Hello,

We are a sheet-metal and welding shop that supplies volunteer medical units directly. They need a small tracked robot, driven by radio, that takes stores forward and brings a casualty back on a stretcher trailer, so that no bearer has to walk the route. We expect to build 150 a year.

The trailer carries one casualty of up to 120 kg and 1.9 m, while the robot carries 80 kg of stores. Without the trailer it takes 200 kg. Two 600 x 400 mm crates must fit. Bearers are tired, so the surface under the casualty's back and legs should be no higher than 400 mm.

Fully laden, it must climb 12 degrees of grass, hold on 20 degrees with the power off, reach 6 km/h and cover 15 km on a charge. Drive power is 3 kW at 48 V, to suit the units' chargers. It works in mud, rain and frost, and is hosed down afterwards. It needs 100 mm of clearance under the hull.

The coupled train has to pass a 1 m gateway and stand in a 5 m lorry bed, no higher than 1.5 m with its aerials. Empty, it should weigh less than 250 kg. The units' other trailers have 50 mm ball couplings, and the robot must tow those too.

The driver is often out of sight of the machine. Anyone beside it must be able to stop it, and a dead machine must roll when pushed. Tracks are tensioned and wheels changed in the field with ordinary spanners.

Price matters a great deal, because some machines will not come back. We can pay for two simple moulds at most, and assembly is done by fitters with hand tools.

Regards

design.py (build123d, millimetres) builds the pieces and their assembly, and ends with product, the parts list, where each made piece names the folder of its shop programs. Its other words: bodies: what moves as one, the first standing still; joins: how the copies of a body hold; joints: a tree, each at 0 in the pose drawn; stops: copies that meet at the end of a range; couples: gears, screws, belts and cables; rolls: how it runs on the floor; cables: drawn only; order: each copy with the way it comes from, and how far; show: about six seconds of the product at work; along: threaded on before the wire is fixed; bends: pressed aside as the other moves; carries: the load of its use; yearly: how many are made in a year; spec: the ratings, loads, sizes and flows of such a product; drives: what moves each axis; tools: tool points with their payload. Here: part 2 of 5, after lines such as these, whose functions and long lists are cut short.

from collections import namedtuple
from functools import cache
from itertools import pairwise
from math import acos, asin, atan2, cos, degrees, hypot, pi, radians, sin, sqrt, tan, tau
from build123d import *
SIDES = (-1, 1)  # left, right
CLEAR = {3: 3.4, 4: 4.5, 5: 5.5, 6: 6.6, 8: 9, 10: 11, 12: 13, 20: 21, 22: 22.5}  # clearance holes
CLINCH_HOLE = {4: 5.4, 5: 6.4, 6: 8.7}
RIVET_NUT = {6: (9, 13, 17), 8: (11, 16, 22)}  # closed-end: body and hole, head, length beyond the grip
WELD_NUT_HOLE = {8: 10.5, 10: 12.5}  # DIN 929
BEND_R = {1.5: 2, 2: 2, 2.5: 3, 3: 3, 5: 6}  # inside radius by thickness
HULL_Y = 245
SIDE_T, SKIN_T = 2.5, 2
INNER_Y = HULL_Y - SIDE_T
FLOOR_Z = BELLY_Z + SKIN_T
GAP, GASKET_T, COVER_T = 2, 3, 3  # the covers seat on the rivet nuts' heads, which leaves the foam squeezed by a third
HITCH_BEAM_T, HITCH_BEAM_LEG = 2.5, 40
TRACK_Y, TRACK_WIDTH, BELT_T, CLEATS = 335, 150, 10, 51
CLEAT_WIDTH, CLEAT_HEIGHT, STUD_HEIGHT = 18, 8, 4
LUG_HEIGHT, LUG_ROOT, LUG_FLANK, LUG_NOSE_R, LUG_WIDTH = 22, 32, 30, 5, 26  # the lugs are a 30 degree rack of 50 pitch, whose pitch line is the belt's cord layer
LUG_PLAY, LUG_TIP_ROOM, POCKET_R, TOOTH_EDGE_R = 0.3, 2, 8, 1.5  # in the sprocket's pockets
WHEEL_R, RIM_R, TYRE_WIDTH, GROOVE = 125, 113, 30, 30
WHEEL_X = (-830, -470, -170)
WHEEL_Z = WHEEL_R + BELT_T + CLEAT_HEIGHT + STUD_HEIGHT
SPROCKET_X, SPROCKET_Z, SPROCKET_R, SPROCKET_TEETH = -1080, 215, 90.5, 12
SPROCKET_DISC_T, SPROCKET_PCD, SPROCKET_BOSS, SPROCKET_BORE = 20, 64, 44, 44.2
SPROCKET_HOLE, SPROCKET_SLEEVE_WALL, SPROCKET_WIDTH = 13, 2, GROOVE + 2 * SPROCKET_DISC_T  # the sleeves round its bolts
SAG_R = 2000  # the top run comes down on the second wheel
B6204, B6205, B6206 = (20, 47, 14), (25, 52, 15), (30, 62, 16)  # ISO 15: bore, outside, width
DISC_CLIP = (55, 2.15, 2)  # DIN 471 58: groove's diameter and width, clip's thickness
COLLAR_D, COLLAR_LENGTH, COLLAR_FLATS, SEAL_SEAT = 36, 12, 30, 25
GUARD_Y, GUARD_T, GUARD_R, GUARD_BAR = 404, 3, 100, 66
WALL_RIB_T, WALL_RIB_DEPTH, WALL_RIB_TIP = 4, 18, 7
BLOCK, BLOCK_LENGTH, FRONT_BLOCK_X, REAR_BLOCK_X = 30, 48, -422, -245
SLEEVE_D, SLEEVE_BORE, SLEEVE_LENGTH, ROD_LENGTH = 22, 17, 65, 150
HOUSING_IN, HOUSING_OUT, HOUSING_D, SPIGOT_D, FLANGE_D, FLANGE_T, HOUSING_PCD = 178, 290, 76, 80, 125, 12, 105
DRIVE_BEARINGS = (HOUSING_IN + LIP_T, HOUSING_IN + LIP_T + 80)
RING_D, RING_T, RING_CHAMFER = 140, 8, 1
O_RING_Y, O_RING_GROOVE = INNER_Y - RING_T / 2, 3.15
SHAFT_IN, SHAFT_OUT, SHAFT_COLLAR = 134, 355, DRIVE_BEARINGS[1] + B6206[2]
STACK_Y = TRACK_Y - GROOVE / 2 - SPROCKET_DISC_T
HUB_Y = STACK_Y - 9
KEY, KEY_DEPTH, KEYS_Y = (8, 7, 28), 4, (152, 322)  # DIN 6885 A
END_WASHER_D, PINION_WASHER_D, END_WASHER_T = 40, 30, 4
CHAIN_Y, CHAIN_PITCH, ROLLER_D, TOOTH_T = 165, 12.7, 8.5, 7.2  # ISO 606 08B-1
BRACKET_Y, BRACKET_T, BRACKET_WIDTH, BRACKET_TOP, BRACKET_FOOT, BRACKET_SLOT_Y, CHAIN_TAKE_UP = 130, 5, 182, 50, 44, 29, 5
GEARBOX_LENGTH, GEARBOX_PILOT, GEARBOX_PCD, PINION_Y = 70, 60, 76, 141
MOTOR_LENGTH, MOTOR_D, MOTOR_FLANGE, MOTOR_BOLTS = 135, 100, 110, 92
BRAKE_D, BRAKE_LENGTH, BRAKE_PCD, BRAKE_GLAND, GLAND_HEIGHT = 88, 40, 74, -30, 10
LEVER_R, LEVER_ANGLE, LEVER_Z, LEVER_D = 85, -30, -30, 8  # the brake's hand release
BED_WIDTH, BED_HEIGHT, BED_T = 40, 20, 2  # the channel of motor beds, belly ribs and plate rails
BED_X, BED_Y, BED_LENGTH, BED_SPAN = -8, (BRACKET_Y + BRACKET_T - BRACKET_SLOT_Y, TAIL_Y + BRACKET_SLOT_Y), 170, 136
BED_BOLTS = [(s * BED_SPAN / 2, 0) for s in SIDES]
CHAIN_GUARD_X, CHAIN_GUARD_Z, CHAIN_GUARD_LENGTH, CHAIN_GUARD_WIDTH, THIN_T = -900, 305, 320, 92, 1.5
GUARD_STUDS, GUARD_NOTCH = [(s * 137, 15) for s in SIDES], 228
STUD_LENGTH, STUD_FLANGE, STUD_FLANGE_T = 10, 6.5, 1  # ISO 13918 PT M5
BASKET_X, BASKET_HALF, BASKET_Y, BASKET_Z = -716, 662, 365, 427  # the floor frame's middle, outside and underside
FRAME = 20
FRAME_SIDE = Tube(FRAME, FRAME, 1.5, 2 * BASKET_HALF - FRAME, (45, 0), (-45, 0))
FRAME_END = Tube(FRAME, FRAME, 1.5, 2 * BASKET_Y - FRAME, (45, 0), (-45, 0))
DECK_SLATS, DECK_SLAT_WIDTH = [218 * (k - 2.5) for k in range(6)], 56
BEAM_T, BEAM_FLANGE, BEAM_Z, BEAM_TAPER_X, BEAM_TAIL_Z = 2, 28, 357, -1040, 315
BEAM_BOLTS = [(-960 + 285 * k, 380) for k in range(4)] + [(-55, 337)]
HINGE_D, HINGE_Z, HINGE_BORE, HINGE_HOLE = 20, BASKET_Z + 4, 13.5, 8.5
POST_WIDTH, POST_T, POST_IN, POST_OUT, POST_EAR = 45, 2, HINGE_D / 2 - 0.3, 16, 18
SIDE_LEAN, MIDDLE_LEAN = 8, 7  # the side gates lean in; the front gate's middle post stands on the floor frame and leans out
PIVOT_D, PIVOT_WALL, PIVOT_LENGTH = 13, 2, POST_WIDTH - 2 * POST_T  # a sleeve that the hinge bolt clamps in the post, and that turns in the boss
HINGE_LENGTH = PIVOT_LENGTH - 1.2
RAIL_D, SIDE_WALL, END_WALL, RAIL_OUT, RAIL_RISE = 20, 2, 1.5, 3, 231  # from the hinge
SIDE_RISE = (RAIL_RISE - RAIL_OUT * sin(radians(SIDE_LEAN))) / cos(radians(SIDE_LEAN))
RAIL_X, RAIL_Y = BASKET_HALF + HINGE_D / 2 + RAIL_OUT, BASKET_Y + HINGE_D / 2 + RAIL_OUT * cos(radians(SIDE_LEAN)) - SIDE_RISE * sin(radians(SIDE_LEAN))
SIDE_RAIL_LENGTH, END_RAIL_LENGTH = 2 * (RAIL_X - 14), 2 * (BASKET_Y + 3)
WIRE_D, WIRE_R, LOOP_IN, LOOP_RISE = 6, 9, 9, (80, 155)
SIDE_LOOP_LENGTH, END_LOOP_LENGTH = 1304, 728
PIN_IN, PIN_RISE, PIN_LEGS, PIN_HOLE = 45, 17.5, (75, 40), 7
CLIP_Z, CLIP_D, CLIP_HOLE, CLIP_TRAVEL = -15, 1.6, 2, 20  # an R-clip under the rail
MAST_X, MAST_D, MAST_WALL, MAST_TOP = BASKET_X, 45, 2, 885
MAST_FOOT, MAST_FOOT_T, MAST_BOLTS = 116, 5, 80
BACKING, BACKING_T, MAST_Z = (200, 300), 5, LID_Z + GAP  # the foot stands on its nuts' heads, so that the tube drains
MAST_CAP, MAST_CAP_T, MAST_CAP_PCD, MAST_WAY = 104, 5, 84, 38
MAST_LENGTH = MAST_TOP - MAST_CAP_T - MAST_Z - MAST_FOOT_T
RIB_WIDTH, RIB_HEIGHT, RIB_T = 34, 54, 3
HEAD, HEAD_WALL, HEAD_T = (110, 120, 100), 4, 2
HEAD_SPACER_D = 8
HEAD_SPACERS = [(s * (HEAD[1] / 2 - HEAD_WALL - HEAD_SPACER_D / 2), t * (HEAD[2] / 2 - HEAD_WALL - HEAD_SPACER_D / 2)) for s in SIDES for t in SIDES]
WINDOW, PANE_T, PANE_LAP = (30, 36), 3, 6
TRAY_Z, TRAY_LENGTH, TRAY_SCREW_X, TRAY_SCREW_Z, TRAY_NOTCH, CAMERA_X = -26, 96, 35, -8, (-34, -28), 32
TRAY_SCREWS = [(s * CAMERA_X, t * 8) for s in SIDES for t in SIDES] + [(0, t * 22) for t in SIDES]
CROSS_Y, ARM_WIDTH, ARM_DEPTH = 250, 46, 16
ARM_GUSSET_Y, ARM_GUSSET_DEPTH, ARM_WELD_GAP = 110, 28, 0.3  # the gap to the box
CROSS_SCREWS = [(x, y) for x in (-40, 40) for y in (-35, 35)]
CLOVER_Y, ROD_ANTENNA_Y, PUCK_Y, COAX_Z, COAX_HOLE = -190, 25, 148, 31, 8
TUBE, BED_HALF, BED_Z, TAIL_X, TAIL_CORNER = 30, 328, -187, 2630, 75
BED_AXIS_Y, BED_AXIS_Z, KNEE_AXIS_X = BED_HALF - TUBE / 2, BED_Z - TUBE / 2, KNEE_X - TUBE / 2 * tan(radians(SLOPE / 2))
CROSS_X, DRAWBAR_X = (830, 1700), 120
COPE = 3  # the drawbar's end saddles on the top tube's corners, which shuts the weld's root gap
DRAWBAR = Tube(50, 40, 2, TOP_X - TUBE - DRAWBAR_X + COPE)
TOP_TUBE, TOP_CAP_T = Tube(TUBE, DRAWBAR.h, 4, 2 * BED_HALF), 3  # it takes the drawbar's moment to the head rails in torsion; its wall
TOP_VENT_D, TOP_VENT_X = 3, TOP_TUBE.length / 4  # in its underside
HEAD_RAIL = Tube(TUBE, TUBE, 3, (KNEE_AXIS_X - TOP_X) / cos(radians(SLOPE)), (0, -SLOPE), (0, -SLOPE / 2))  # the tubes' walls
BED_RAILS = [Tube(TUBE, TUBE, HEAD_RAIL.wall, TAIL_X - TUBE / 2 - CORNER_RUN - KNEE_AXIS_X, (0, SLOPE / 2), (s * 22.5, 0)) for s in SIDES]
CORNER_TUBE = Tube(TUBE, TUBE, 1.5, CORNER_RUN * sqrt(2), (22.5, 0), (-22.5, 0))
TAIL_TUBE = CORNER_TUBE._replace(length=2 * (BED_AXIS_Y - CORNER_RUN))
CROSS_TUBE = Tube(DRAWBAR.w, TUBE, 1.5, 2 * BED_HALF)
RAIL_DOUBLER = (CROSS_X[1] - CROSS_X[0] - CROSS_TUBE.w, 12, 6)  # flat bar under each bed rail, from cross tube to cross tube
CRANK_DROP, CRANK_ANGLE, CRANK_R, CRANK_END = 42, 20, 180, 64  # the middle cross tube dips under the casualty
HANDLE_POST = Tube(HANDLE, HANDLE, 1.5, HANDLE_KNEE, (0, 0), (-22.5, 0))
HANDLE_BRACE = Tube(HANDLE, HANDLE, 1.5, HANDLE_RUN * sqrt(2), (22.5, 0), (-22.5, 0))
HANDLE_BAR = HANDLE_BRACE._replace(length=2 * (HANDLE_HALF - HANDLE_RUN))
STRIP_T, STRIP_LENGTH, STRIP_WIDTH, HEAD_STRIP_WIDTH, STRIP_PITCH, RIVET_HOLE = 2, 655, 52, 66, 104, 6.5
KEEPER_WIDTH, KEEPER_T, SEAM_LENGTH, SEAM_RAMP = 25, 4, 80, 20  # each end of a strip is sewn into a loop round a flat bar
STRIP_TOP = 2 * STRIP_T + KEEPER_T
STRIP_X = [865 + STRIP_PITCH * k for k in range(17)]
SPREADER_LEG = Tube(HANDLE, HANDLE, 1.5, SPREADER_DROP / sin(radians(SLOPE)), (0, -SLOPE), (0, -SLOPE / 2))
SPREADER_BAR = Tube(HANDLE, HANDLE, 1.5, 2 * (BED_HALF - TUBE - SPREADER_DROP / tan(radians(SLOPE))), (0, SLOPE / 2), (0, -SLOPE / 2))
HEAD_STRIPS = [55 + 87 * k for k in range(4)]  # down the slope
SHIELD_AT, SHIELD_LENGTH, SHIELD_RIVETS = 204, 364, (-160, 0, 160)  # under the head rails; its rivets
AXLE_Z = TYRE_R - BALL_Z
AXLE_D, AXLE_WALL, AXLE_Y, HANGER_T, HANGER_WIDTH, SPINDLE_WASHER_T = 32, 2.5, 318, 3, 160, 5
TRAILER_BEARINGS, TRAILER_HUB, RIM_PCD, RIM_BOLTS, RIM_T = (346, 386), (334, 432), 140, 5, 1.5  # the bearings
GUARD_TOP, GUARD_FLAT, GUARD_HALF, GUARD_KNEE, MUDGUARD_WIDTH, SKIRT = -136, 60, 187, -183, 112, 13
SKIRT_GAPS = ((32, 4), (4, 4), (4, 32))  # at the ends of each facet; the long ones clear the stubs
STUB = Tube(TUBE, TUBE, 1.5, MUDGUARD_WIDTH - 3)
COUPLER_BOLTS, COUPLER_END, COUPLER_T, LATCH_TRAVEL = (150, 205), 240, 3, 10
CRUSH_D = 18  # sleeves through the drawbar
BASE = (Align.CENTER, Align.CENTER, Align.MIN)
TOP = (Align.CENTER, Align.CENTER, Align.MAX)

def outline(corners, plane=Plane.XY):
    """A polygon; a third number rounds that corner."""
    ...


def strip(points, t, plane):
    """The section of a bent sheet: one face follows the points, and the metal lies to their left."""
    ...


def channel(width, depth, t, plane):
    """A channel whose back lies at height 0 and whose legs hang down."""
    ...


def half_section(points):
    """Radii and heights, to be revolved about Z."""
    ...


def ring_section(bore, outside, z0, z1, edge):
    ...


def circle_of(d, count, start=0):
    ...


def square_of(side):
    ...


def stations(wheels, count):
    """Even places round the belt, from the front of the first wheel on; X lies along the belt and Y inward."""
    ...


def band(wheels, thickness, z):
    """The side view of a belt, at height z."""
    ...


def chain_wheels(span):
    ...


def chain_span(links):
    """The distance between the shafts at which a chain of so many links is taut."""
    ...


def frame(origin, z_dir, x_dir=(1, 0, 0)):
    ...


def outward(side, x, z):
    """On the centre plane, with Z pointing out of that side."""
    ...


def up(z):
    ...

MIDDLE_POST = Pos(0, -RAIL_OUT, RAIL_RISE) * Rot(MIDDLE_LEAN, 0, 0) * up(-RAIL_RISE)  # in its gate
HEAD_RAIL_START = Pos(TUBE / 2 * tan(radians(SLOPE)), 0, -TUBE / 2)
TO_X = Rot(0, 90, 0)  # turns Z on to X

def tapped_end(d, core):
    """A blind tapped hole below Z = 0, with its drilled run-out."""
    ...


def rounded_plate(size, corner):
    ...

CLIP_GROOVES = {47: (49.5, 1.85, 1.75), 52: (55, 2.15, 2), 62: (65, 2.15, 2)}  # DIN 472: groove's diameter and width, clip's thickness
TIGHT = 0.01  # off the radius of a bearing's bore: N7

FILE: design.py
def make_outer_link():
    """Two guard discs and the bar that ties the first two axles."""
    span = WHEEL_X[1] - WHEEL_X[0]
    with BuildPart() as link:
        with BuildSketch() as plate:
            Rectangle(span, GUARD_BAR)
            with GridLocations(span, 0, 2, 1):
                Circle(GUARD_R)
            fillet(plate.vertices().filter_by(lambda v: abs(abs(v.Y) - GUARD_BAR / 2) < 0.1), 6)
        extrude(amount=GUARD_T)
        with GridLocations(span, 0, 2, 1):
            Hole(CLEAR[12] / 2)
    return link.part


def make_idler_guard():
    return plain_disc(2 * GUARD_R, GUARD_T, CLEAR[12])


def block(bore):
    with BuildPart() as lug:
        Box(BLOCK, BLOCK, BLOCK_LENGTH, align=BASE)
        Hole(bore / 2)
    return lug.part


def make_sleeve_block():
    return block(SLEEVE_BORE)


def make_rod_block():
    return block(16)  # tapped M16


def round_tube(d, wall, length, z=0):
    with BuildPart() as tube:
        with BuildSketch(Plane.XY.offset(z)):
            Circle(d / 2)
            Circle(d / 2 - wall, mode=Mode.SUBTRACT)
        extrude(amount=length)
    return tube.part


def make_tension_sleeve():
    return round_tube(SLEEVE_D, (SLEEVE_D - SLEEVE_BORE) / 2, SLEEVE_LENGTH)


# ================================================================ drives

SPIGOT_R, SPIGOT_IN = SPIGOT_D / 2 - 0.1, INNER_Y - RING_T - 2  # the play allows for the welding of the ring
HOUSING_OUTSIDE = [(HOUSING_D / 2 - 1, HOUSING_IN), (HOUSING_D / 2, HOUSING_IN + 1), (HOUSING_D / 2, SPIGOT_IN - 3), (SPIGOT_R, SPIGOT_IN), (SPIGOT_R, HULL_Y), (FLANGE_D / 2 - 1, HULL_Y), (FLANGE_D / 2, HULL_Y + 1),
                   (FLANGE_D / 2, HULL_Y + FLANGE_T - 1), (FLANGE_D / 2 - 1, HULL_Y + FLANGE_T), (HOUSING_D / 2, HULL_Y + FLANGE_T), (HOUSING_D / 2, HOUSING_OUT - 1), (HOUSING_D / 2 - 1, HOUSING_OUT)]
HOUSING_BORE = [(27, HOUSING_IN), (27, DRIVE_BEARINGS[0]), (B6206[1] / 2 - TIGHT, DRIVE_BEARINGS[0]), (B6206[1] / 2 - TIGHT, HOUSING_OUT - 1), (B6206[1] / 2 + 0.5, HOUSING_OUT)]


def make_drive_housing():
    d, width, _ = CLIP_GROOVES[B6206[1]]
    with BuildPart() as housing:
        revolve(half_section(HOUSING_OUTSIDE + HOUSING_BORE[::-1]), Axis.Z)
        with Locations(up(SHAFT_COLLAR)):
            Cylinder(d / 2, width, align=BASE, mode=Mode.SUBTRACT)
        with BuildSketch(Plane.XZ):
            with Locations((HOUSING_D / 2, O_RING_Y)):
                Rectangle(5, O_RING_GROOVE, align=(Align.MIN, Align.CENTER))
        revolve(axis=Axis.Z, mode=Mode.SUBTRACT)
        with Locations(up(HULL_Y)), Locations(circle_of(HOUSING_PCD, 6)):
            Hole(CLEAR[8] / 2)
    return housing.part


SEAT_R, SLIP_R = B6206[0] / 2 + 0.004, B6206[0] / 2 - 0.015  # k5 under the bearings
DRIVE_SHAFT = [(SLIP_R - 1, SHAFT_IN), (SLIP_R, SHAFT_IN + 1), (SLIP_R, DRIVE_BEARINGS[0] - 3), (SEAT_R, DRIVE_BEARINGS[0] - 2), (SEAT_R, SHAFT_COLLAR), (COLLAR_D / 2 - 0.5, SHAFT_COLLAR), (COLLAR_D / 2, SHAFT_COLLAR + 1.5),
               (COLLAR_D / 2, HUB_Y - 0.5), (COLLAR_D / 2 - 0.5, HUB_Y), (SLIP_R, HUB_Y), (SLIP_R, SHAFT_OUT - 1), (SLIP_R - 1, SHAFT_OUT)]
KEY_FLOOR, KEYSEAT = B6206[0] / 2 - KEY_DEPTH, KEY[0] - 0.03  # P9
KEYWAY_TO = KEY_FLOOR + KEY[1] + 0.3


def make_drive_shaft():
    with BuildPart() as shaft:
        revolve(half_section([(0, SHAFT_IN), *DRIVE_SHAFT, (0, SHAFT_OUT)]), Axis.Z)
        for end, way in ((SHAFT_OUT, 1), (SHAFT_IN, -1)):
            revolve(half_section([(r, end + way * z) for r, z in tapped_end(10, 8.5)]), Axis.Z, mode=Mode.SUBTRACT)
        with BuildSketch(Plane.YZ.offset(KEY_FLOOR)):
            with Locations([(0, y) for y in KEYS_Y]):
                SlotOverall(KEY[2], KEYSEAT, rotation=90)
        extrude(amount=KEY[1], mode=Mode.SUBTRACT)
    return shaft.part


SPROCKET_HUB_OUTSIDE = [(41, HUB_Y), (42, HUB_Y + 1), (42, STACK_Y - 0.5), (41.5, STACK_Y), (SPROCKET_BOSS / 2, STACK_Y), (SPROCKET_BOSS / 2, SHAFT_OUT), (SPROCKET_BOSS / 2 - 1, SHAFT_OUT + 1)]
SPROCKET_HUB_BORE = [(B6206[0] / 2 + 0.7, HUB_Y), (B6206[0] / 2, HUB_Y + 0.7), (B6206[0] / 2, SHAFT_OUT + 1)]


def keyway(width, reach):
    with BuildSketch() as sketch:
        Rectangle(reach, width, align=(Align.MIN, Align.CENTER))
    return sketch.sketch


def make_sprocket_hub():
    with BuildPart() as hub:
        revolve(half_section(SPROCKET_HUB_OUTSIDE + SPROCKET_HUB_BORE[::-1]), Axis.Z)
        extrude(keyway(KEY[0], KEYWAY_TO), SHAFT_OUT + 2, mode=Mode.SUBTRACT)
        with Locations(up(HUB_Y)), Locations(circle_of(SPROCKET_PCD, 6, 30)):
            Hole(8 / 2)
    return hub.part


def make_sprocket_disc():
    with BuildPart() as disc:
        Cylinder(SPROCKET_R, SPROCKET_DISC_T, align=BASE)
        Hole(SPROCKET_BORE / 2)
        with Locations(circle_of(SPROCKET_PCD, 6, 30)):
            Hole(SPROCKET_HOLE / 2)
    return disc.part


PITCH_R, STAR_R = SPROCKET_R + BELT_T / 2, SPROCKET_R - LUG_PLAY
BASE_R, POCKET_FLOOR = PITCH_R * cos(radians(LUG_FLANK)), SPROCKET_R - LUG_HEIGHT - LUG_TIP_ROOM


def flank_point(r):
    """On the involute that a lug's flank rolls on; the pocket's middle lies along X."""
    flank, pressure = radians(LUG_FLANK), acos(BASE_R / r)
    angle = (LUG_ROOT / 2 + BELT_T / 2 * tan(flank) + LUG_PLAY) / PITCH_R - (tan(flank) - flank) + (tan(pressure) - pressure)
    return r * cos(angle), r * sin(angle)


def make_sprocket_star():
    """The belt lies on the discs beside it. Its involute flanks drive the lugs near their roots, and the lugs' noses run clear."""
    flank = [flank_point(r) for r in (BASE_R, SPROCKET_R - 4, SPROCKET_R + 0.5)]
    with BuildSketch() as pocket:
        with BuildLine():
            ThreePointArc(*flank)
            FilletPolyline(flank[0], (POCKET_FLOOR, flank[0][1]), (POCKET_FLOOR, 0), radius=POCKET_R)
            Line(flank[-1], (PITCH_R, 0))
            mirror(about=Plane.XZ)
        make_face()
    with BuildPart() as star:
        with BuildSketch() as teeth:
            Circle(STAR_R)
            with PolarLocations(0, SPROCKET_TEETH):
                add(pocket.sketch, mode=Mode.SUBTRACT)
            fillet(teeth.vertices().filter_by(lambda v: abs(hypot(v.X, v.Y) - STAR_R) < 0.01), TOOTH_EDGE_R)
        extrude(amount=GROOVE)
        Hole(SPROCKET_BORE / 2)
        with Locations(circle_of(SPROCKET_PCD, 6, 30)):
            Hole(SPROCKET_HOLE / 2)
    return star.part


def make_sprocket_sleeve():
    """The bolt clamps it on the hub, steel on steel, and it drives the plastic as a pin."""
    return round_tube(SPROCKET_HOLE, SPROCKET_SLEEVE_WALL, SPROCKET_WIDTH)


def plain_disc(d, t, hole):
    with BuildPart() as disc:
        Cylinder(d / 2, t, align=BASE)
        Hole(hole / 2)
    return disc.part


def make_end_washer():
    return plain_disc(END_WASHER_D, END_WASHER_T, CLEAR[10])


def make_pinion_washer():
    return plain_disc(PINION_WASHER_D, END_WASHER_T, 8.5)


MOTOR_RISE = SPROCKET_Z - FLOOR_Z - BED_HEIGHT
MOTOR_AXIS = frame((0, 0, MOTOR_RISE), (0, 1, 0), (0, 0, 1))


def motor_stand():
    """Its slotted foot sets the chain's tension. The screws stand beside the motor, clear of the chain, and are reached from above."""
    edge = [(BRACKET_WIDTH / 2, 0), (BRACKET_WIDTH / 2, 22), (BRACKET_TOP, 45, 20), (BRACKET_TOP, MOTOR_RISE + BRACKET_TOP, 45)]
    with BuildPart() as stand:
        extrude(strip([(0, MOTOR_RISE + BRACKET_TOP), (0, 0), (BRACKET_FOOT, 0)], BRACKET_T, Plane.YZ), BRACKET_WIDTH / 2, both=True)
        extrude(outline(edge + [(-x, *rest) for x, *rest in edge[::-1]], Plane.XZ), BRACKET_FOOT + 1, both=True, mode=Mode.INTERSECT)
        with BuildSketch():
            with Locations((0, BRACKET_SLOT_Y)), Locations(BED_BOLTS):
                SlotCenterToCenter(2 * (CHAIN_TAKE_UP - BED_X), CLEAR[8])
        extrude(amount=BRACKET_T, mode=Mode.SUBTRACT)
    return stand.part


def make_motor_bracket():
    with BuildPart() as bracket:
        add(motor_stand())
        with Locations(MOTOR_AXIS):
            Hole(GEARBOX_PILOT / 2 + 0.2)
            with Locations(circle_of(GEARBOX_PCD, 4, 45)):
                Hole(CLEAR[8] / 2)
    return bracket.part


def make_tail_bracket():
    """Clamped between motor and brake; its ear holds the sheath of the brake's release cable."""
    ear = MOTOR_AXIS * Rot(0, 0, LEVER_ANGLE)
    with BuildPart() as bracket:
        add(motor_stand())
        with BuildSketch(Plane(ear)):
            SlotCenterPoint((LEVER_R / 2, 0), (LEVER_R, 0), 22)
        extrude(amount=BRACKET_T)
        with Locations(MOTOR_AXIS):
            Hole(30 / 2)
            with Locations(circle_of(BRAKE_PCD, 3, 60)):
                Hole(CLEAR[5] / 2)
        with Locations(ear * Pos(LEVER_R, 0)):
            Hole(CLEAR[6] / 2)
    return bracket.part


def make_chain_guard():
    """A shelf over the chain, which keeps the cables off it; Y points inboard."""
    with BuildPart() as guard:
        extrude(strip([(0, 26), (0, 0), (CHAIN_GUARD_WIDTH, 0)], THIN_T, Plane.YZ), CHAIN_GUARD_LENGTH / 2, both=True)
        Box(GUARD_NOTCH, 2 * (WALL_RIB_DEPTH + 3), 60, mode=Mode.SUBTRACT)  # clears the wall's ribs
        with Locations([frame((x, 0, z), (0, 1, 0)) for x, z in GUARD_STUDS]):
            Hole(STUD_FLANGE / 2 + 0.5)
    return guard.part


# ================================================================ basket

def sawn(size):
    """Rectangular tube along X."""
    spare = size.w + size.h
    with BuildPart() as tube:
        with BuildSketch(Plane.YZ.offset(-spare)):
            RectangleRounded(size.w, size.h, 2 * size.wall)
            RectangleRounded(size.w - 2 * size.wall, size.h - 2 * size.wall, size.wall, mode=Mode.SUBTRACT)
        extrude(amount=size.length + 2 * spare)
        for x, (mitre, bevel), keep in ((0, size.start, Keep.TOP), (size.length, size.end, Keep.BOTTOM)):
            split(bisect_by=Plane((x, 0, 0), z_dir=(1, -tan(radians(mitre)), -tan(radians(bevel)))), keep=keep)
    return tube.part


def make_frame_side():
    return sawn(FRAME_SIDE)


def make_frame_end():
    return sawn(FRAME_END)


def make_deck_slat():
    with BuildPart() as slat:
        extrude(channel(DECK_SLAT_WIDTH, FRAME, THIN_T, Plane.XZ), BASKET_Y - FRAME, both=True)
    return slat.part


def make_right_beam():
    """Carries the basket on the hull's side, and tapers under its overhang."""
    front, rear = BASKET_X - BASKET_HALF, BASKET_X + BASKET_HALF + 22
    lower = [(front, BASKET_Z - 16), (BEAM_TAPER_X, BEAM_Z), (rear - 100, BEAM_Z, 20), (rear - 50, BEAM_TAIL_Z, 15), (rear, BEAM_TAIL_Z, 15)]
    with BuildPart() as beam:
        extrude(strip([(BEAM_FLANGE, BASKET_Z), (0, BASKET_Z), (0, BEAM_TAIL_Z)], BEAM_T, Plane.YZ.offset(front)), rear - front, dir=(1, 0, 0))
        extrude(outline([*lower, (rear, BASKET_Z + 1), (front, BASKET_Z + 1)], Plane.XZ), BEAM_FLANGE + 1, both=True, mode=Mode.INTERSECT)
        with Locations([frame((x, 0, z), (0, 1, 0)) for x, z in BEAM_BOLTS]):
            Hole(CLEAR[10] / 2)
    return beam.part


def make_left_beam():
    with BuildPart() as beam:
        add(make_right_beam())
        mirror(about=Plane.XZ, mode=Mode.REPLACE)
    return beam.part


def make_hinge_boss():
    return round_tube(HINGE_D, (HINGE_D - HINGE_BORE) / 2, HINGE_LENGTH, -HINGE_LENGTH / 2)


def make_hinge_sleeve():
    return round_tube(PIVOT_D, PIVOT_WALL, PIVOT_LENGTH, -PIVOT_LENGTH / 2)


POST_BEND = BEND_R[POST_T] - POST_OUT  # where the flanges begin


def post(t, foot, rise=RAIL_RISE, in_gate=Pos()):
    """A channel, open inward, with a saddle for the rail and two notches for the rod loop. foot: the flanges' lower edge, from the web inward; the origin is on the hinge line."""
    back, reach, top = -POST_OUT - t, foot[-1][0], rise - 6
    with BuildPart() as upright:
        extrude(strip([(-POST_WIDTH / 2, reach + 1), (-POST_WIDTH / 2, back), (POST_WIDTH / 2, back), (POST_WIDTH / 2, reach + 1)], t, Plane.XY), rise, both=True)
        extrude(outline([(back - 1, top), (back - 1, foot[0][1]), *foot, (reach, top)], Plane.YZ), POST_WIDTH, both=True, mode=Mode.INTERSECT)
        with BuildSketch(Plane(in_gate.inverse() * Plane.YZ.location)):
            with Locations((-RAIL_OUT, rise)):
                Circle(RAIL_D / 2)
            with Locations([(LOOP_IN + FRAME, z) for z in LOOP_RISE]):
                SlotCenterToCenter(2 * FRAME, WIRE_D + 0.2)
        extrude(amount=POST_WIDTH, both=True, mode=Mode.SUBTRACT)
    return upright.part


def hinged_post(rise):
    """Shut, its flanges stand against the floor frame; their two ears come up under the frame when the gate lies flat."""
    under = BASKET_Z - HINGE_Z
    with BuildPart() as upright:
        add(post(POST_T, [(POST_BEND, under), (under - 7, -POST_EAR, 4), (under, -POST_EAR, 1), (under, -POST_IN, 1.5), (POST_IN, -POST_IN, POST_IN)], rise))
        with Locations(TO_X):
            Hole(HINGE_HOLE / 2)
    return upright.part


def make_gate_post():
    with BuildPart() as upright:
        add(hinged_post(SIDE_RISE))
        with Locations(Rot(SIDE_LEAN, 0, 0) * Pos(0, POST_IN + 0.1, 0)):
            Box(2 * POST_WIDTH, FRAME, FRAME, align=(Align.CENTER, Align.MIN, Align.MIN), mode=Mode.SUBTRACT)  # the seat on the frame's side
        with BuildSketch(Plane.XZ.offset(POST_OUT)):
            with Locations((0, 188)):
                SlotOverall(36, 8, rotation=90)
            with Locations((0, 100)):
                Circle(7)
            with Locations((0, 50)):
                Circle(4.5)
        extrude(amount=POST_T, mode=Mode.SUBTRACT)
    return upright.part


def make_front_post():
    return hinged_post(RAIL_RISE)


def make_middle_post():
    """Its foot comes down on the floor frame as the front gate shuts."""
    lean, drop = radians(MIDDLE_LEAN), HINGE_Z + RAIL_RISE - BASKET_Z - FRAME - 0.5
    return post(THIN_T, [(y, RAIL_RISE - drop / cos(lean) - y * tan(lean)) for y in (POST_BEND, POST_IN)], in_gate=MIDDLE_POST)


def make_rear_post():
    return post(POST_T, [(HINGE_D / 2, BASKET_Z - HINGE_Z)])


def rail(length, wall, corner):
    with BuildPart() as tube:
        with BuildSketch(Plane.YZ):
            Circle(RAIL_D / 2)
            Circle(RAIL_D / 2 - wall, mode=Mode.SUBTRACT)
        extrude(amount=length / 2, both=True)
        with GridLocations(2 * (corner - PIN_IN), 0, 2, 1):
            Hole(PIN_HOLE / 2)
    return tube.part


def make_side_rail():
    return rail(SIDE_RAIL_LENGTH, SIDE_WALL, RAIL_X)


def make_end_rail():
    return rail(END_RAIL_LENGTH, END_WALL, RAIL_Y)


LOOP_GAP = 1  # where the rod's ends meet


def bent_rod(points):
    with BuildPart() as rod:
        with BuildLine(Plane.XZ) as path:
            FilletPolyline(*points, radius=WIRE_R)
        with BuildSketch(Plane(path.wire() @ 0, z_dir=path.wire() % 0)):
            Circle(WIRE_D / 2)
        sweep(path=path.wire())
    return rod.part


def loop_path(length):
    low, high = LOOP_RISE
    return [(LOOP_GAP / 2, low), (length / 2, low), (length / 2, high), (-length / 2, high), (-length / 2, low), (-LOOP_GAP / 2, low)]


PIN_PATH = [(0, PIN_RISE - PIN_LEGS[0]), (0, PIN_RISE), (PIN_IN * sqrt(2), PIN_RISE), (PIN_IN * sqrt(2), PIN_RISE - PIN_LEGS[1])]


def make_side_loop():
    return bent_rod(loop_path(SIDE_LOOP_LENGTH))


def make_end_loop():
    return bent_rod(loop_path(END_LOOP_LENGTH))


def make_corner_pin():
    with BuildPart() as pin:
        add(bent_rod(PIN_PATH))
        with Locations(outward(1, 0, CLIP_Z)):
            Hole(CLIP_HOLE / 2)
    return pin.part


# ================================================================ mast

def make_mast_tube():
    return round_tube(MAST_D, MAST_WALL, MAST_LENGTH)


def flange(size, t, corner, way, holes, d):
    with BuildPart() as plate:
        with BuildSketch():
            RectangleRounded(*size, corner)
        extrude(amount=t)
        Hole(way / 2)
        with Locations(holes):
            Hole(d / 2)
    return plate.part


def make_mast_foot():
    return flange((MAST_FOOT, MAST_FOOT), MAST_FOOT_T, 8, MAST_WAY, square_of(MAST_BOLTS), CLEAR[8])


def make_mast_backing():
    return flange(BACKING, BACKING_T, 60, 50, square_of(MAST_BOLTS), RIVET_NUT[8][0])  # spreads a knock on the mast under the lid


def make_mast_cap():
    return flange((MAST_CAP, MAST_CAP), MAST_CAP_T, 8, MAST_WAY, circle_of(MAST_CAP_PCD, 4), CLEAR[5])


def corner_gusset(width, height, t):
    """Its clipped corner clears the seam."""
    with BuildPart() as rib:
        extrude(outline([(5, 0), (width, 0), (width, 4), (4, height), (0, height), (0, 5)]), t / 2, both=True)
    return rib.part


def make_mast_rib():
    return corner_gusset(RIB_WIDTH, RIB_HEIGHT, RIB_T)


def make_head_box():
    x, y, z = HEAD
    with BuildPart() as box:
        Box(x, y, z)
        Box(x, y - 2 * HEAD_WALL, z - 2 * HEAD_WALL, mode=Mode.SUBTRACT)
        with Locations(up(-z / 2)):
            Hole(CLEAR[12] / 2, HEAD_WALL + 1)
            with Locations(circle_of(MAST_CAP_PCD, 4)):
                Hole(CLINCH_HOLE[5] / 2, HEAD_WALL + 1)
        with Locations(up(z / 2)):
            with Locations(CROSS_SCREWS):
                Hole(CLINCH_HOLE[5] / 2, HEAD_WALL + 1)
            with Locations((0, ROD_ANTENNA_Y)):
                Hole(CLEAR[12] / 2, HEAD_WALL + 1)
        with Locations([outward(1, s * TRAY_SCREW_X, TRAY_SCREW_Z) for s in SIDES]):
            Hole(CLEAR[4] / 2)
        with Locations(outward(1, 0, COAX_Z)):
            Hole(COAX_HOLE / 2)  # for the antenna leads
    return box.part


def make_head_cover():
    with BuildPart() as cover:
        with BuildSketch():
            RectangleRounded(HEAD[1], HEAD[2], 2)
            RectangleRounded(*WINDOW, 2, mode=Mode.SUBTRACT)
        extrude(amount=HEAD_T)
        with Locations(HEAD_SPACERS):
            Hole(CLEAR[4] / 2)
    return cover.part


def make_head_window():
    with BuildPart() as pane:
        with BuildSketch():
            RectangleRounded(WINDOW[0] + 2 * PANE_LAP, WINDOW[1] + 2 * PANE_LAP, 4)
        extrude(amount=PANE_T)
    return pane.part


def make_camera_tray():
    half, top = HEAD[1] / 2 - HEAD_WALL - 0.1, TRAY_SCREW_Z + 10
    with BuildPart() as tray:
        extrude(strip([(-half, top), (-half, TRAY_Z), (half, TRAY_Z), (half, top)], HEAD_T, Plane.YZ), TRAY_LENGTH / 2, both=True)
        with BuildSketch(Plane.XY.offset(TRAY_Z)):
            SlotCenterPoint((-TRAY_LENGTH / 2, TRAY_NOTCH[1]), TRAY_NOTCH, 14)  # slides over the radio's lead
        extrude(amount=HEAD_T, mode=Mode.SUBTRACT)
        with Locations(TRAY_SCREWS):
            Hole(CLEAR[3] / 2)
        with Locations([outward(1, s * TRAY_SCREW_X, TRAY_SCREW_Z) for s in SIDES]):
            Hole(CLINCH_HOLE[4] / 2)
    return tray.part


def make_cross_plate():
    """The arms' flanges deepen into gussets, whose ends are welded (TIG) to the box's sides."""
    root = HEAD[1] / 2 + ARM_WELD_GAP
    half = [(CROSS_Y, 0), (CROSS_Y, -ARM_DEPTH), (ARM_GUSSET_Y, -ARM_DEPTH, 10), (ARM_GUSSET_Y + ARM_DEPTH - ARM_GUSSET_DEPTH, -ARM_GUSSET_DEPTH, 10)]
    with BuildPart() as plate:
        Box(HEAD[0] + 2 * HEAD_T, HEAD[1] - 2 * HEAD_T, HEAD_T, align=TOP)
        Box(ARM_WIDTH - 2 * (BEND_R[HEAD_T] + HEAD_T + 1), 2 * root, HEAD_T, align=TOP)
        for s in SIDES:
            extrude(channel(ARM_WIDTH, ARM_GUSSET_DEPTH, HEAD_T, Plane.XZ.offset(-s * root)), CROSS_Y - root, dir=(0, s, 0))
        extrude(outline(half + [(-y, *rest) for y, *rest in half[::-1]], Plane.YZ), HEAD[0], both=True, mode=Mode.INTERSECT)
        with Locations([(0, y) for y in (CLOVER_Y, ROD_ANTENNA_Y, PUCK_Y)]):
            Hole(CLEAR[12] / 2)
        with Locations(CROSS_SCREWS):
            Hole(CLEAR[5] / 2)
    return plate.part


# ================================================================ trailer

COUPLER_HOLES = [x - DRAWBAR_X for x in COUPLER_BOLTS]
BED_RAIL_HOLES = [x - KNEE_AXIS_X for x in STRIP_X]
HEAD_RAIL_HOLES = [u - HEAD_RAIL_START.position.X for u in HEAD_STRIPS]
SHIELD_HOLES = [SHIELD_AT + u - HEAD_RAIL_START.position.X for u in SHIELD_RIVETS]

def make_drawbar():
    with BuildPart() as bar:
        add(sawn(DRAWBAR))
        with Locations([outward(1, x, 0) for x in COUPLER_HOLES]):
            Hole(CRUSH_D / 2)
        with BuildSketch(Plane.XZ):
            with Locations((DRAWBAR.length - COPE + TOP_TUBE.w / 2, 0)):
                RectangleRounded(TOP_TUBE.w, TOP_TUBE.h, 2 * TOP_TUBE.wall)
        extrude(amount=DRAWBAR.w, both=True, mode=Mode.SUBTRACT)
    return bar.part


def make_crush_sleeve():
    return round_tube(CRUSH_D, (CRUSH_D - CLEAR[12]) / 2, DRAWBAR.w, -DRAWBAR.w / 2)


def strip_rail(size, holes, below=()):
    with BuildPart() as tube:
        add(sawn(size))
        with Locations([(x, 0, size.h / 2) for x in holes] + [(x, 0, -size.h / 2) for x in below]):
            Hole(RIVET_HOLE / 2, 2 * size.wall)
    return tube.part


def make_left_bed_rail():
    return strip_rail(BED_RAILS[0], BED_RAIL_HOLES)


def make_right_bed_rail():
    return strip_rail(BED_RAILS[1], BED_RAIL_HOLES)


def make_rail_doubler():
    """Welded along both edges, and into the cross tubes at its ends."""
    with BuildPart() as bar:
        Box(*RAIL_DOUBLER)
    return bar.part


def make_head_rail():
    return strip_rail(HEAD_RAIL, HEAD_RAIL_HOLES, SHIELD_HOLES)


def make_top_tube():
    with BuildPart() as tube:
        add(sawn(TOP_TUBE))
        with Locations((TOP_VENT_X, 0, -TOP_TUBE.h / 2)):
            Hole(TOP_VENT_D / 2, 2 * TOP_TUBE.wall)
    return tube.part


def make_top_cap():
    """Welded all round and dressed flush: it keeps the top tube's section square where the head rail twists it."""
    return rounded_plate((TOP_TUBE.w, TOP_TUBE.h, TOP_CAP_T), 2 * TOP_TUBE.wall)


def make_cross_tube():
    return sawn(CROSS_TUBE)


CRANK_LOW = CRANK_END + CRANK_DROP / tan(radians(CRANK_ANGLE))
CRANK_PATH = [(0, 0), (CRANK_END, 0), (CRANK_LOW, -CRANK_DROP)]
CRANK_PATH += [(CROSS_TUBE.length - x, z) for x, z in CRANK_PATH[::-1]]


def make_cranked_tube():
    w, h, wall = CROSS_TUBE[:3]
    with BuildPart() as tube:
        with BuildLine(Plane.XZ) as path:
            FilletPolyline(*CRANK_PATH, radius=CRANK_R)
        with BuildSketch(Plane.YZ):
            RectangleRounded(w, h, 2 * wall)
            RectangleRounded(w - 2 * wall, h - 2 * wall, wall, mode=Mode.SUBTRACT)
        sweep(path=path.wire())
    return tube.part


def make_spreader_leg():
    return sawn(SPREADER_LEG)


def make_spreader_bar():
    return sawn(SPREADER_BAR)


def make_drawbar_gusset():
    return corner_gusset(60, 60, HANGER_T)


def make_axle_gusset():
    """Takes the wheels' side load from the axle tube up the hanger."""
    return corner_gusset(90, BED_AXIS_Z - AXLE_Z - AXLE_D / 2, HANGER_T)


def make_corner_tube():
    return sawn(CORNER_TUBE)


def make_tail_tube():
    return sawn(TAIL_TUBE)


def make_handle_post():
    return sawn(HANDLE_POST)


def make_handle_brace():
    return sawn(HANDLE_BRACE)


def make_handle_bar():
    return sawn(HANDLE_BAR)


def make_mudguard_stub():
    return sawn(STUB)


STRIP_HOLES = [(0, s * BED_AXIS_Y) for s in SIDES]
FOLD_Y, SEAM_RISE = BED_AXIS_Y + (KEEPER_WIDTH - KEEPER_T) / 2, KEEPER_T - 0.5
RAMP_FOOT, RAMP_R = BED_HALF - TUBE, 10
RAMP_TOP = RAMP_FOOT - SEAM_RISE / tan(radians(SEAM_RAMP))


def looped_strip(width):
    """Polyester webbing. Each end is turned under and box-stitched, so that it pulls on its keeper with its whole width, and not on the rivet's hole."""
    tail = [(FOLD_Y, 0), (RAMP_FOOT, 0), (RAMP_TOP, SEAM_RISE), (RAMP_TOP - SEAM_LENGTH, SEAM_RISE)]
    under = [tail[0], (*tail[1], RAMP_R + STRIP_T), (*tail[2], RAMP_R), tail[3]]
    over = [(y, z + STRIP_T, *rest) for (y, z), (_, _, *rest) in zip(tail, under[::-1])]
    with BuildPart() as webbing:
        with BuildSketch(Plane.YZ):
            with Locations((FOLD_Y, STRIP_TOP / 2)):
                Circle(STRIP_TOP / 2)
                Circle(KEEPER_T / 2, mode=Mode.SUBTRACT)
                Rectangle(STRIP_TOP, 2 * STRIP_TOP, align=(Align.MAX, Align.CENTER), mode=Mode.SUBTRACT)
            with Locations((0, STRIP_TOP)):
                Rectangle(FOLD_Y, STRIP_T, align=(Align.MIN, Align.MAX))
            add(outline(over + under[::-1]))
            mirror(about=Plane.YZ)
        extrude(amount=width / 2, both=True)
        with Locations(STRIP_HOLES):
            Hole(CLEAR[6] / 2)
    return webbing.part


def make_bed_strip():
    """The trailer's only spring: it sags about 35 under the hips, and 55 in a 3 g bump. The cranked tube lies 78 below, and the spreader 83."""
    return looped_strip(STRIP_WIDTH)


def make_head_strip():
    return looped_strip(HEAD_STRIP_WIDTH)


KEEPER_EDGE_R = 1.9


def keeper(length):
    """Round-edged flat bar: it takes the strip's pull to the rivet."""
    with BuildPart() as bar:
        with BuildSketch(Plane.YZ):
            RectangleRounded(KEEPER_WIDTH, KEEPER_T, KEEPER_EDGE_R)
        extrude(amount=length / 2, both=True)
        Hole(RIVET_HOLE / 2)
    return bar.part


def make_bed_keeper():
    return keeper(STRIP_WIDTH)


def make_head_keeper():
    return keeper(HEAD_STRIP_WIDTH)


def make_head_shield():
    """Keeps what the tracks throw up off the casualty's head."""
    with BuildPart() as sheet:
        add(rounded_plate((SHIELD_LENGTH, STRIP_LENGTH, THIN_T), 5))
        with Locations([(u, y) for u in SHIELD_RIVETS for _, y in STRIP_HOLES]):
            Hole(CLEAR[6] / 2)
    return sheet.part


def make_mudguard():
    """Three facets, each with a short skirt on its outer edge, and a lip at each end."""
    crown = [(GUARD_HALF, GUARD_KNEE), (GUARD_FLAT, GUARD_TOP), (-GUARD_FLAT, GUARD_TOP), (-GUARD_HALF, GUARD_KNEE)]
    flat = MUDGUARD_WIDTH - BEND_R[THIN_T] - THIN_T - 2
    with BuildPart() as guard:
        extrude(strip([(GUARD_HALF, BED_Z - TUBE), *crown, (-GUARD_HALF, BED_Z - TUBE)], THIN_T, Plane.XZ), flat, dir=(0, 1, 0))
        for (a, b), (before, after) in zip(pairwise(crown), SKIRT_GAPS):
            start, run = Vector(b[0], 0, b[1]), Vector(a[0] - b[0], 0, a[1] - b[1])
            across = Plane(start + run.normalized() * after, x_dir=(0, 1, 0), z_dir=run)
            extrude(strip([(MUDGUARD_WIDTH, -SKIRT), (MUDGUARD_WIDTH, 0), (flat, 0)], THIN_T, across), run.length - before - after, dir=run.normalized())
    return guard.part


def make_axle_hanger():
    top = BED_Z - 6 - AXLE_Z
    with BuildPart() as hanger:
        extrude(outline([(-HANGER_WIDTH / 2, top), (-HANGER_WIDTH / 2, top - 24), (-25, -30, 22), (25, -30, 22), (HANGER_WIDTH / 2, top - 24), (HANGER_WIDTH / 2, top)]), HANGER_T / 2, both=True)
        Hole(AXLE_D / 2 + 0.15)
    return hanger.part


def make_axle_tube():
    return round_tube(AXLE_D, AXLE_WALL, 2 * AXLE_Y, -AXLE_Y)


PLUG_R, SPINDLE_R, SPINDLE_STEP = AXLE_D / 2 - AXLE_WALL - 0.15, B6205[0] / 2 + 0.003, TRAILER_BEARINGS[1] + B6205[2] - 3
SPINDLE = [(PLUG_R - 1, AXLE_Y - 35), (PLUG_R, AXLE_Y - 34), (PLUG_R, AXLE_Y), (AXLE_D / 2 - 2, AXLE_Y), (AXLE_D / 2, AXLE_Y + 2), (AXLE_D / 2, TRAILER_BEARINGS[0] - 0.5), (AXLE_D / 2 - 0.5, TRAILER_BEARINGS[0]),
           (SPINDLE_R, TRAILER_BEARINGS[0]), (SPINDLE_R, SPINDLE_STEP - 0.8), (SPINDLE_R - 0.8, SPINDLE_STEP), (6.5, SPINDLE_STEP), (6.5, SPINDLE_STEP + 4), (8, SPINDLE_STEP + 4), (8, SPINDLE_STEP + 29.5), (6.5, SPINDLE_STEP + 31)]  # M16 end


def make_spindle_washer():
    return plain_disc(AXLE_D, SPINDLE_WASHER_T, 16.5)


def make_spindle():
    with BuildPart() as spindle:
        revolve(half_section([(0, SPINDLE[0][1]), *SPINDLE, (0, SPINDLE[-1][1])]), Axis.Z)
    return spindle.part


# ================================================================ standard parts

ACROSS_FLATS = {5: 8, 6: 10, 8: 13, 10: 16, 12: 18, 16: 24, 20: 30, 22: 27}
HEX_HEAD = {5: 3.5, 6: 4, 8: 5.3, 10: 6.4, 12: 7.5}  # ISO 4017
CAP_HEAD = {4: (7, 3), 5: (8.5, 4), 6: (10, 5), 8: (13, 6)}  # ISO 4762: head, key
BUTTON_HEAD = {3: (5.7, 1.65, 2), 4: (7.6, 2.2, 2.5), 5: (9.5, 2.75, 3), 6: (10.5, 3.3, 4), 8: (14, 4.4, 5)}  # ISO 7380: head, height, key
NUT_HEIGHT, THIN_NUT = {5: 4.7, 8: 6.8, 10: 8.4, 12: 10.8, 16: 14.8, 20: 18}, {6: 3, 12: 6, 16: 8, 22: 5}
WASHER = {8: (8.4, 16, 1.6), 12: (13, 24, 2.5), 16: (17, 30, 3), 20: (21, 37, 3)}  # ISO 7089
HEAVY_WASHER, GUARD_WASHER = (10.5, 25, 4), (5.3, 15, 2)  # DIN 7349 M10 and M5
CLINCH = {4: (7.9, 2), 5: (8.7, 2), 6: (11, 4)}
WELD_NUT = {8: (14, 6.5), 10: (17, 8)}
INNER_RING = {20: 28.6, 25: 33.6, 30: 40}


def hexagon(flats, z=0):
    with BuildSketch(Plane.XY.offset(z)) as sketch:
        RegularPolygon(flats / 2, 6, major_radius=False)
    return sketch.sketch


def hex_blank(d, height):
    """A hexagon with its corners turned off at both faces."""
    r, edge = ACROSS_FLATS[d] / 2, ACROSS_FLATS[d] * 0.06
    with BuildPart() as blank:
        revolve(half_section([(0, 0), (r - 0.01, 0), (r * 1.2, edge), (r * 1.2, height - edge), (r - 0.01, height), (0, height)]), Axis.Z)
        extrude(hexagon(2 * r), height, mode=Mode.INTERSECT)
    return blank.part


def shank(d, length):
    edge = min(0.6, 0.12 * d)
    return half_section([(0, 0), (0, -length), (d / 2 - edge, -length), (d / 2, edge - length), (d / 2, 0)])


@cache
def make_hex_bolt(d, length):
    with BuildPart() as bolt:
        add(hex_blank(d, HEX_HEAD[d]))
        revolve(shank(d, length), Axis.Z)
    return bolt.part


@cache
def make_cap_screw(d, length):
    head, key = CAP_HEAD[d]
    with BuildPart() as screw:
        revolve(half_section([(0, 0), (head / 2, 0), (head / 2, 0.9 * d), (head / 2 - 0.1 * d, d), (0, d)]), Axis.Z)
        revolve(shank(d, length), Axis.Z)
        extrude(hexagon(key, d), -0.55 * d, mode=Mode.SUBTRACT)
    return screw.part


@cache
def make_button_screw(d, length):
    head, height, key = BUTTON_HEAD[d]
    with BuildPart() as screw:
        with BuildSketch(Plane.XZ):
            with BuildLine():
                Polyline((key * 0.62, height), (0, height), (0, 0), (head / 2, 0), (head / 2, 0.15 * height))
                RadiusArc((head / 2, 0.15 * height), (key * 0.62, height), -0.55 * head)
            make_face()
        revolve(axis=Axis.Z)
        revolve(shank(d, length), Axis.Z)
        extrude(hexagon(key, height), -0.6 * height, mode=Mode.SUBTRACT)
    return screw.part


@cache
def make_nut(d, height, nylon=False):
    with BuildPart() as nut:
        add(hex_blank(d, height))
        if nylon:
            with Locations(up(height)):
                Cone(0.47 * ACROSS_FLATS[d], 0.4 * ACROSS_FLATS[d], 0.3 * d, align=BASE)
        Hole(d / 2)
    return nut.part


@cache
def make_washer(bore, outside, t):
    return round_tube(outside, (outside - bore) / 2, t)


@cache
def make_clinch_nut(d):
    with BuildPart() as nut:
        Cylinder(CLINCH[d][0] / 2, CLINCH[d][1], align=BASE)
        Cylinder(CLINCH_HOLE[d] / 2, 0.9, align=TOP)
        Hole(d / 2)
    return nut.part


RIVET_GRIPS = {"Cover nut": (6, SKIN_T), "Nose nut": (8, SKIN_T), "Rear nut": (8, SKIN_T), "Beam nut": (8, SKIN_T + HITCH_BEAM_T), "Mast nut": (8, COVER_T + BACKING_T)}
BULGE, NUT_FLOOR = 4, 2  # the folded part of a rivet nut, and its closed end


@cache
def make_rivet_nut(d, grip):
    """As set, with its head on Z = 0."""
    body, head, length = RIVET_NUT[d]
    r, fold, end = body / 2, -grip - BULGE, -grip - length
    return turned_part([(d / 2 + 0.4, GAP), (head / 2, GAP), (head / 2, 0), (r, 0), (r, -grip), (r + 1.5, -grip), (r + 1.5, -grip - 1.5), (r, -grip - 2), (r, end), (0, end), (0, end + NUT_FLOOR), (d / 2, end + NUT_FLOOR), (d / 2, fold), (d / 2 + 0.4, fold)])


@cache
def make_weld_stud():
    return turned_part([(0, 0), (STUD_FLANGE / 2, 0), (STUD_FLANGE / 2, STUD_FLANGE_T), (2.5, STUD_FLANGE_T), (2.5, STUD_LENGTH - 0.5), (2, STUD_LENGTH), (0, STUD_LENGTH)])


def make_drain_plug():
    with BuildPart() as plug:
        revolve(shank(10, 10), Axis.Z)
        extrude(hexagon(5), -4, mode=Mode.SUBTRACT)
    return plug.part


@cache
def make_weld_nut(d):
    with BuildPart() as nut:
        extrude(hexagon(WELD_NUT[d][0]), WELD_NUT[d][1])
        Cylinder(WELD_NUT_HOLE[d] / 2 - 0.1, 1, align=TOP)
        Hole(d / 2)
    return nut.part


@cache
def make_rod(d, length):
    with BuildPart() as rod:
        Cylinder(d / 2, length, align=TOP)
        chamfer(rod.edges().filter_by(GeomType.CIRCLE), 0.5)
    return rod.part


@cache
def make_ring(bore, outside, width, edge=0.6):
    """A bearing's ring, or a shaft seal."""
    with BuildPart() as ring:
        revolve(ring_section(bore, outside, 0, width, edge), Axis.Z)
    return ring.part


def make_inner_ring(size):
    return make_ring(size[0], INNER_RING[size[0]], size[2])


def make_outer_ring(size):
    return make_ring(INNER_RING[size[0]] + 0.04, size[1], size[2])


@cache
def split_ring(bore, outside, t):
    """A circlip, without its eyes"""
    with BuildPart() as clip:
        with BuildSketch():
            Circle(outside / 2)
            Circle(bore / 2, mode=Mode.SUBTRACT)
            Rectangle(outside, 12, align=(Align.MIN, Align.CENTER), mode=Mode.SUBTRACT)
        extrude(amount=t)
    return clip.part


def make_circlip(bore):
    d, _, t = CLIP_GROOVES[bore]
    return split_ring(d - 8.4, d, t)


def make_disc_circlip():
    d, _, t = DISC_CLIP
    return split_ring(d, d + 11, t)


@cache
def make_o_ring():
    with BuildPart() as ring:
        Torus(HOUSING_D / 2 + 1.25, 1.25)
    return ring.part


@cache
def make_key():
    with BuildPart() as key:
        with BuildSketch(Plane.YZ):
            SlotOverall(KEY[2], KEY[0], rotation=90)
        extrude(amount=KEY[1])
    return key.part


@cache
def make_blind_rivet(sheet):
    """As set through a sheet and a rail's wall; rivet and washer are drawn as one"""
    grip = sheet + HEAD_RAIL.wall
    return turned_part([(0, -1), (1.8, -1), (1.8, 3.4), (4.5, 3), (6.5, 1.2), (12, 1.2), (12, 0), (3.2, 0), (3.2, -grip), (4.5, -grip), (4.5, -grip - 4, 2), (0, -grip - 4)])


PLUG_GRIP = 0.08  # a polyethylene plug's interference, a side


@cache
def make_tube_plug(w, h, wall):
    with BuildPart() as plug:
        with BuildSketch():
            RectangleRounded(w, h, 2 * wall)
        extrude(amount=3)
        with BuildSketch():
            RectangleRounded(w - 2 * (wall - PLUG_GRIP), h - 2 * (wall - PLUG_GRIP), wall + PLUG_GRIP)
            RectangleRounded(w - 2 * wall - 4, h - 2 * wall - 4, 1, mode=Mode.SUBTRACT)
        extrude(amount=-12)
    return plug.part


def turned_part(points):
    with BuildPart() as part:
        revolve(half_section(points), Axis.Z)
    return part.part


@cache
def make_grommet(hole, sheet, bore):
    """The small lip, toward -Z, is pushed through the hole."""
    r, t = hole / 2, sheet / 2
    return turned_part([(bore / 2, -t - 2), (r - 0.5, -t - 2), (r + 0.8, -t), (r, -t), (r, t), (r + 2, t), (r + 1, t + 2), (bore / 2, t + 2)])


@cache
def make_head_spacer():
    with BuildPart() as pillar:
        Cylinder(HEAD_SPACER_D / 2, HEAD[0], align=TOP)
        with Locations(up(0), up(-HEAD[0])):
            Hole(4 / 2, 12)
    return pillar.part


# ================================================================ bought units

TRACK_WHEELS = [(SPROCKET_X, SPROCKET_Z, SPROCKET_R + BELT_T / 2), (WHEEL_X[0], WHEEL_Z, WHEEL_R + BELT_T / 2), (WHEEL_X[2], WHEEL_Z, WHEEL_R + BELT_T / 2), (WHEEL_X[1], WHEEL_Z + WHEEL_R + BELT_T / 2 + SAG_R, -SAG_R)]


def track_cleat():
    """One pitch: the steel cleat with its six studs, the bolt heads inside the belt, and the drive lug."""
    face, tip = BELT_T / 2, LUG_ROOT / 2 - LUG_HEIGHT * tan(radians(LUG_FLANK))
    flank = [(LUG_ROOT / 2, 0), (LUG_ROOT / 2, face), (tip, face + LUG_HEIGHT, LUG_NOSE_R)]
    with BuildPart() as cleat:
        extrude(outline([(-CLEAT_WIDTH / 2, 1 - face), (1.5 - CLEAT_WIDTH / 2, -face - CLEAT_HEIGHT), (CLEAT_WIDTH / 2 - 1.5, -face - CLEAT_HEIGHT), (CLEAT_WIDTH / 2, 1 - face)]), TRACK_WIDTH / 2 - 2, both=True)
        extrude(outline(flank + [(-x, *rest) for x, *rest in flank[::-1]]), LUG_WIDTH / 2, both=True)
        with BuildSketch(Plane.XZ.offset(face + CLEAT_HEIGHT)):
            with GridLocations(0, 25, 1, 6):
                RegularPolygon(5, 6)
        extrude(amount=STUD_HEIGHT)
        with BuildSketch(Plane.XZ.offset(face)):
            with GridLocations(0, 125, 1, 2):
                RegularPolygon(7, 6)
        extrude(amount=-BELT_T - 3)
    return cleat.part


@cache
def make_track():
    with BuildPart() as track:
        extrude(band(TRACK_WHEELS, BELT_T, 0), TRACK_WIDTH / 2, both=True)
        with Locations(stations(TRACK_WHEELS, CLEATS)):
            add(track_cleat())
    return track.part


def make_chain(links):
    wheels = chain_wheels(chain_span(links))
    with BuildPart() as chain:  # the side plates are drawn as two bands
        for s in SIDES:
            extrude(band(wheels, 11, s * 5.5), 1.5, both=True)
        with Locations(stations(wheels, links)):
            Cylinder(ROLLER_D / 2, 16.6)
    return chain.part


@cache
def make_chain_wheel(teeth, hub_d, hub_length, bore, key_width, key_to):
    pitch_r = teeth * CHAIN_PITCH / tau
    gap = outline([(pitch_r - 1.6, -4.1), (pitch_r + 5, -7.2), (pitch_r + 5, 7.2), (pitch_r - 1.6, 4.1)])
    with BuildPart() as wheel:
        with BuildSketch():
            Circle(pitch_r + 2.5)
            with PolarLocations(0, teeth):
                add(gap, mode=Mode.SUBTRACT)
            with PolarLocations(pitch_r, teeth):
                Circle(ROLLER_D / 2 + 0.2, mode=Mode.SUBTRACT)
        extrude(amount=TOOTH_T / 2, both=True)
        Cylinder(hub_d / 2, hub_length, align=TOP)
        Hole(bore / 2)
        extrude(keyway(key_width, key_to), hub_length, both=True, mode=Mode.SUBTRACT)
    return wheel.part


OUTPUT_END = CHAIN_Y + TOOTH_T / 2 - BRACKET_Y - 1


@cache
def make_gearbox_case():
    """Its face is at Z = 0, and the output points up."""
    with BuildPart() as case:
        Cylinder(45, GEARBOX_LENGTH, align=TOP)
        Cylinder(GEARBOX_PILOT / 2, 3, align=BASE)
        with BuildSketch(Plane.XY.offset(-GEARBOX_LENGTH)):
            RectangleRounded(MOTOR_FLANGE, MOTOR_FLANGE, 9)
        extrude(amount=12)
        revolve(half_section([(0, 3), (12.53, 3), (12.53, -15), (34.2, -15), (34.2, -35.2), (20.2, -35.2), (20.2, -45.2), (15.03, -45.2), (15.03, 3 - GEARBOX_LENGTH), (40, 3 - GEARBOX_LENGTH), (40, -GEARBOX_LENGTH), (0, -GEARBOX_LENGTH)]), Axis.Z, mode=Mode.SUBTRACT)
        with Locations(circle_of(GEARBOX_PCD, 4, 45)):
            Hole(8 / 2, 13)
        with Locations(up(-GEARBOX_LENGTH)), Locations(square_of(MOTOR_BOLTS)):
            Hole(6 / 2, 13)
    return case.part


@cache
def make_gearbox_output():
    shoulder = PINION_Y - BRACKET_Y
    with BuildPart() as output:
        revolve(half_section([(0, -35.1), (34, -35.1), (34, -15.1), (12.5, -15.1), (12.5, shoulder), (9.99, shoulder), (9.99, OUTPUT_END), (4, OUTPUT_END), (4, OUTPUT_END - 19), (0, OUTPUT_END - 19)]), Axis.Z)
        with Locations((9.5, 0, (shoulder + OUTPUT_END) / 2)):
            Box(6, 6, 22)  # its key, DIN 6885
    return output.part
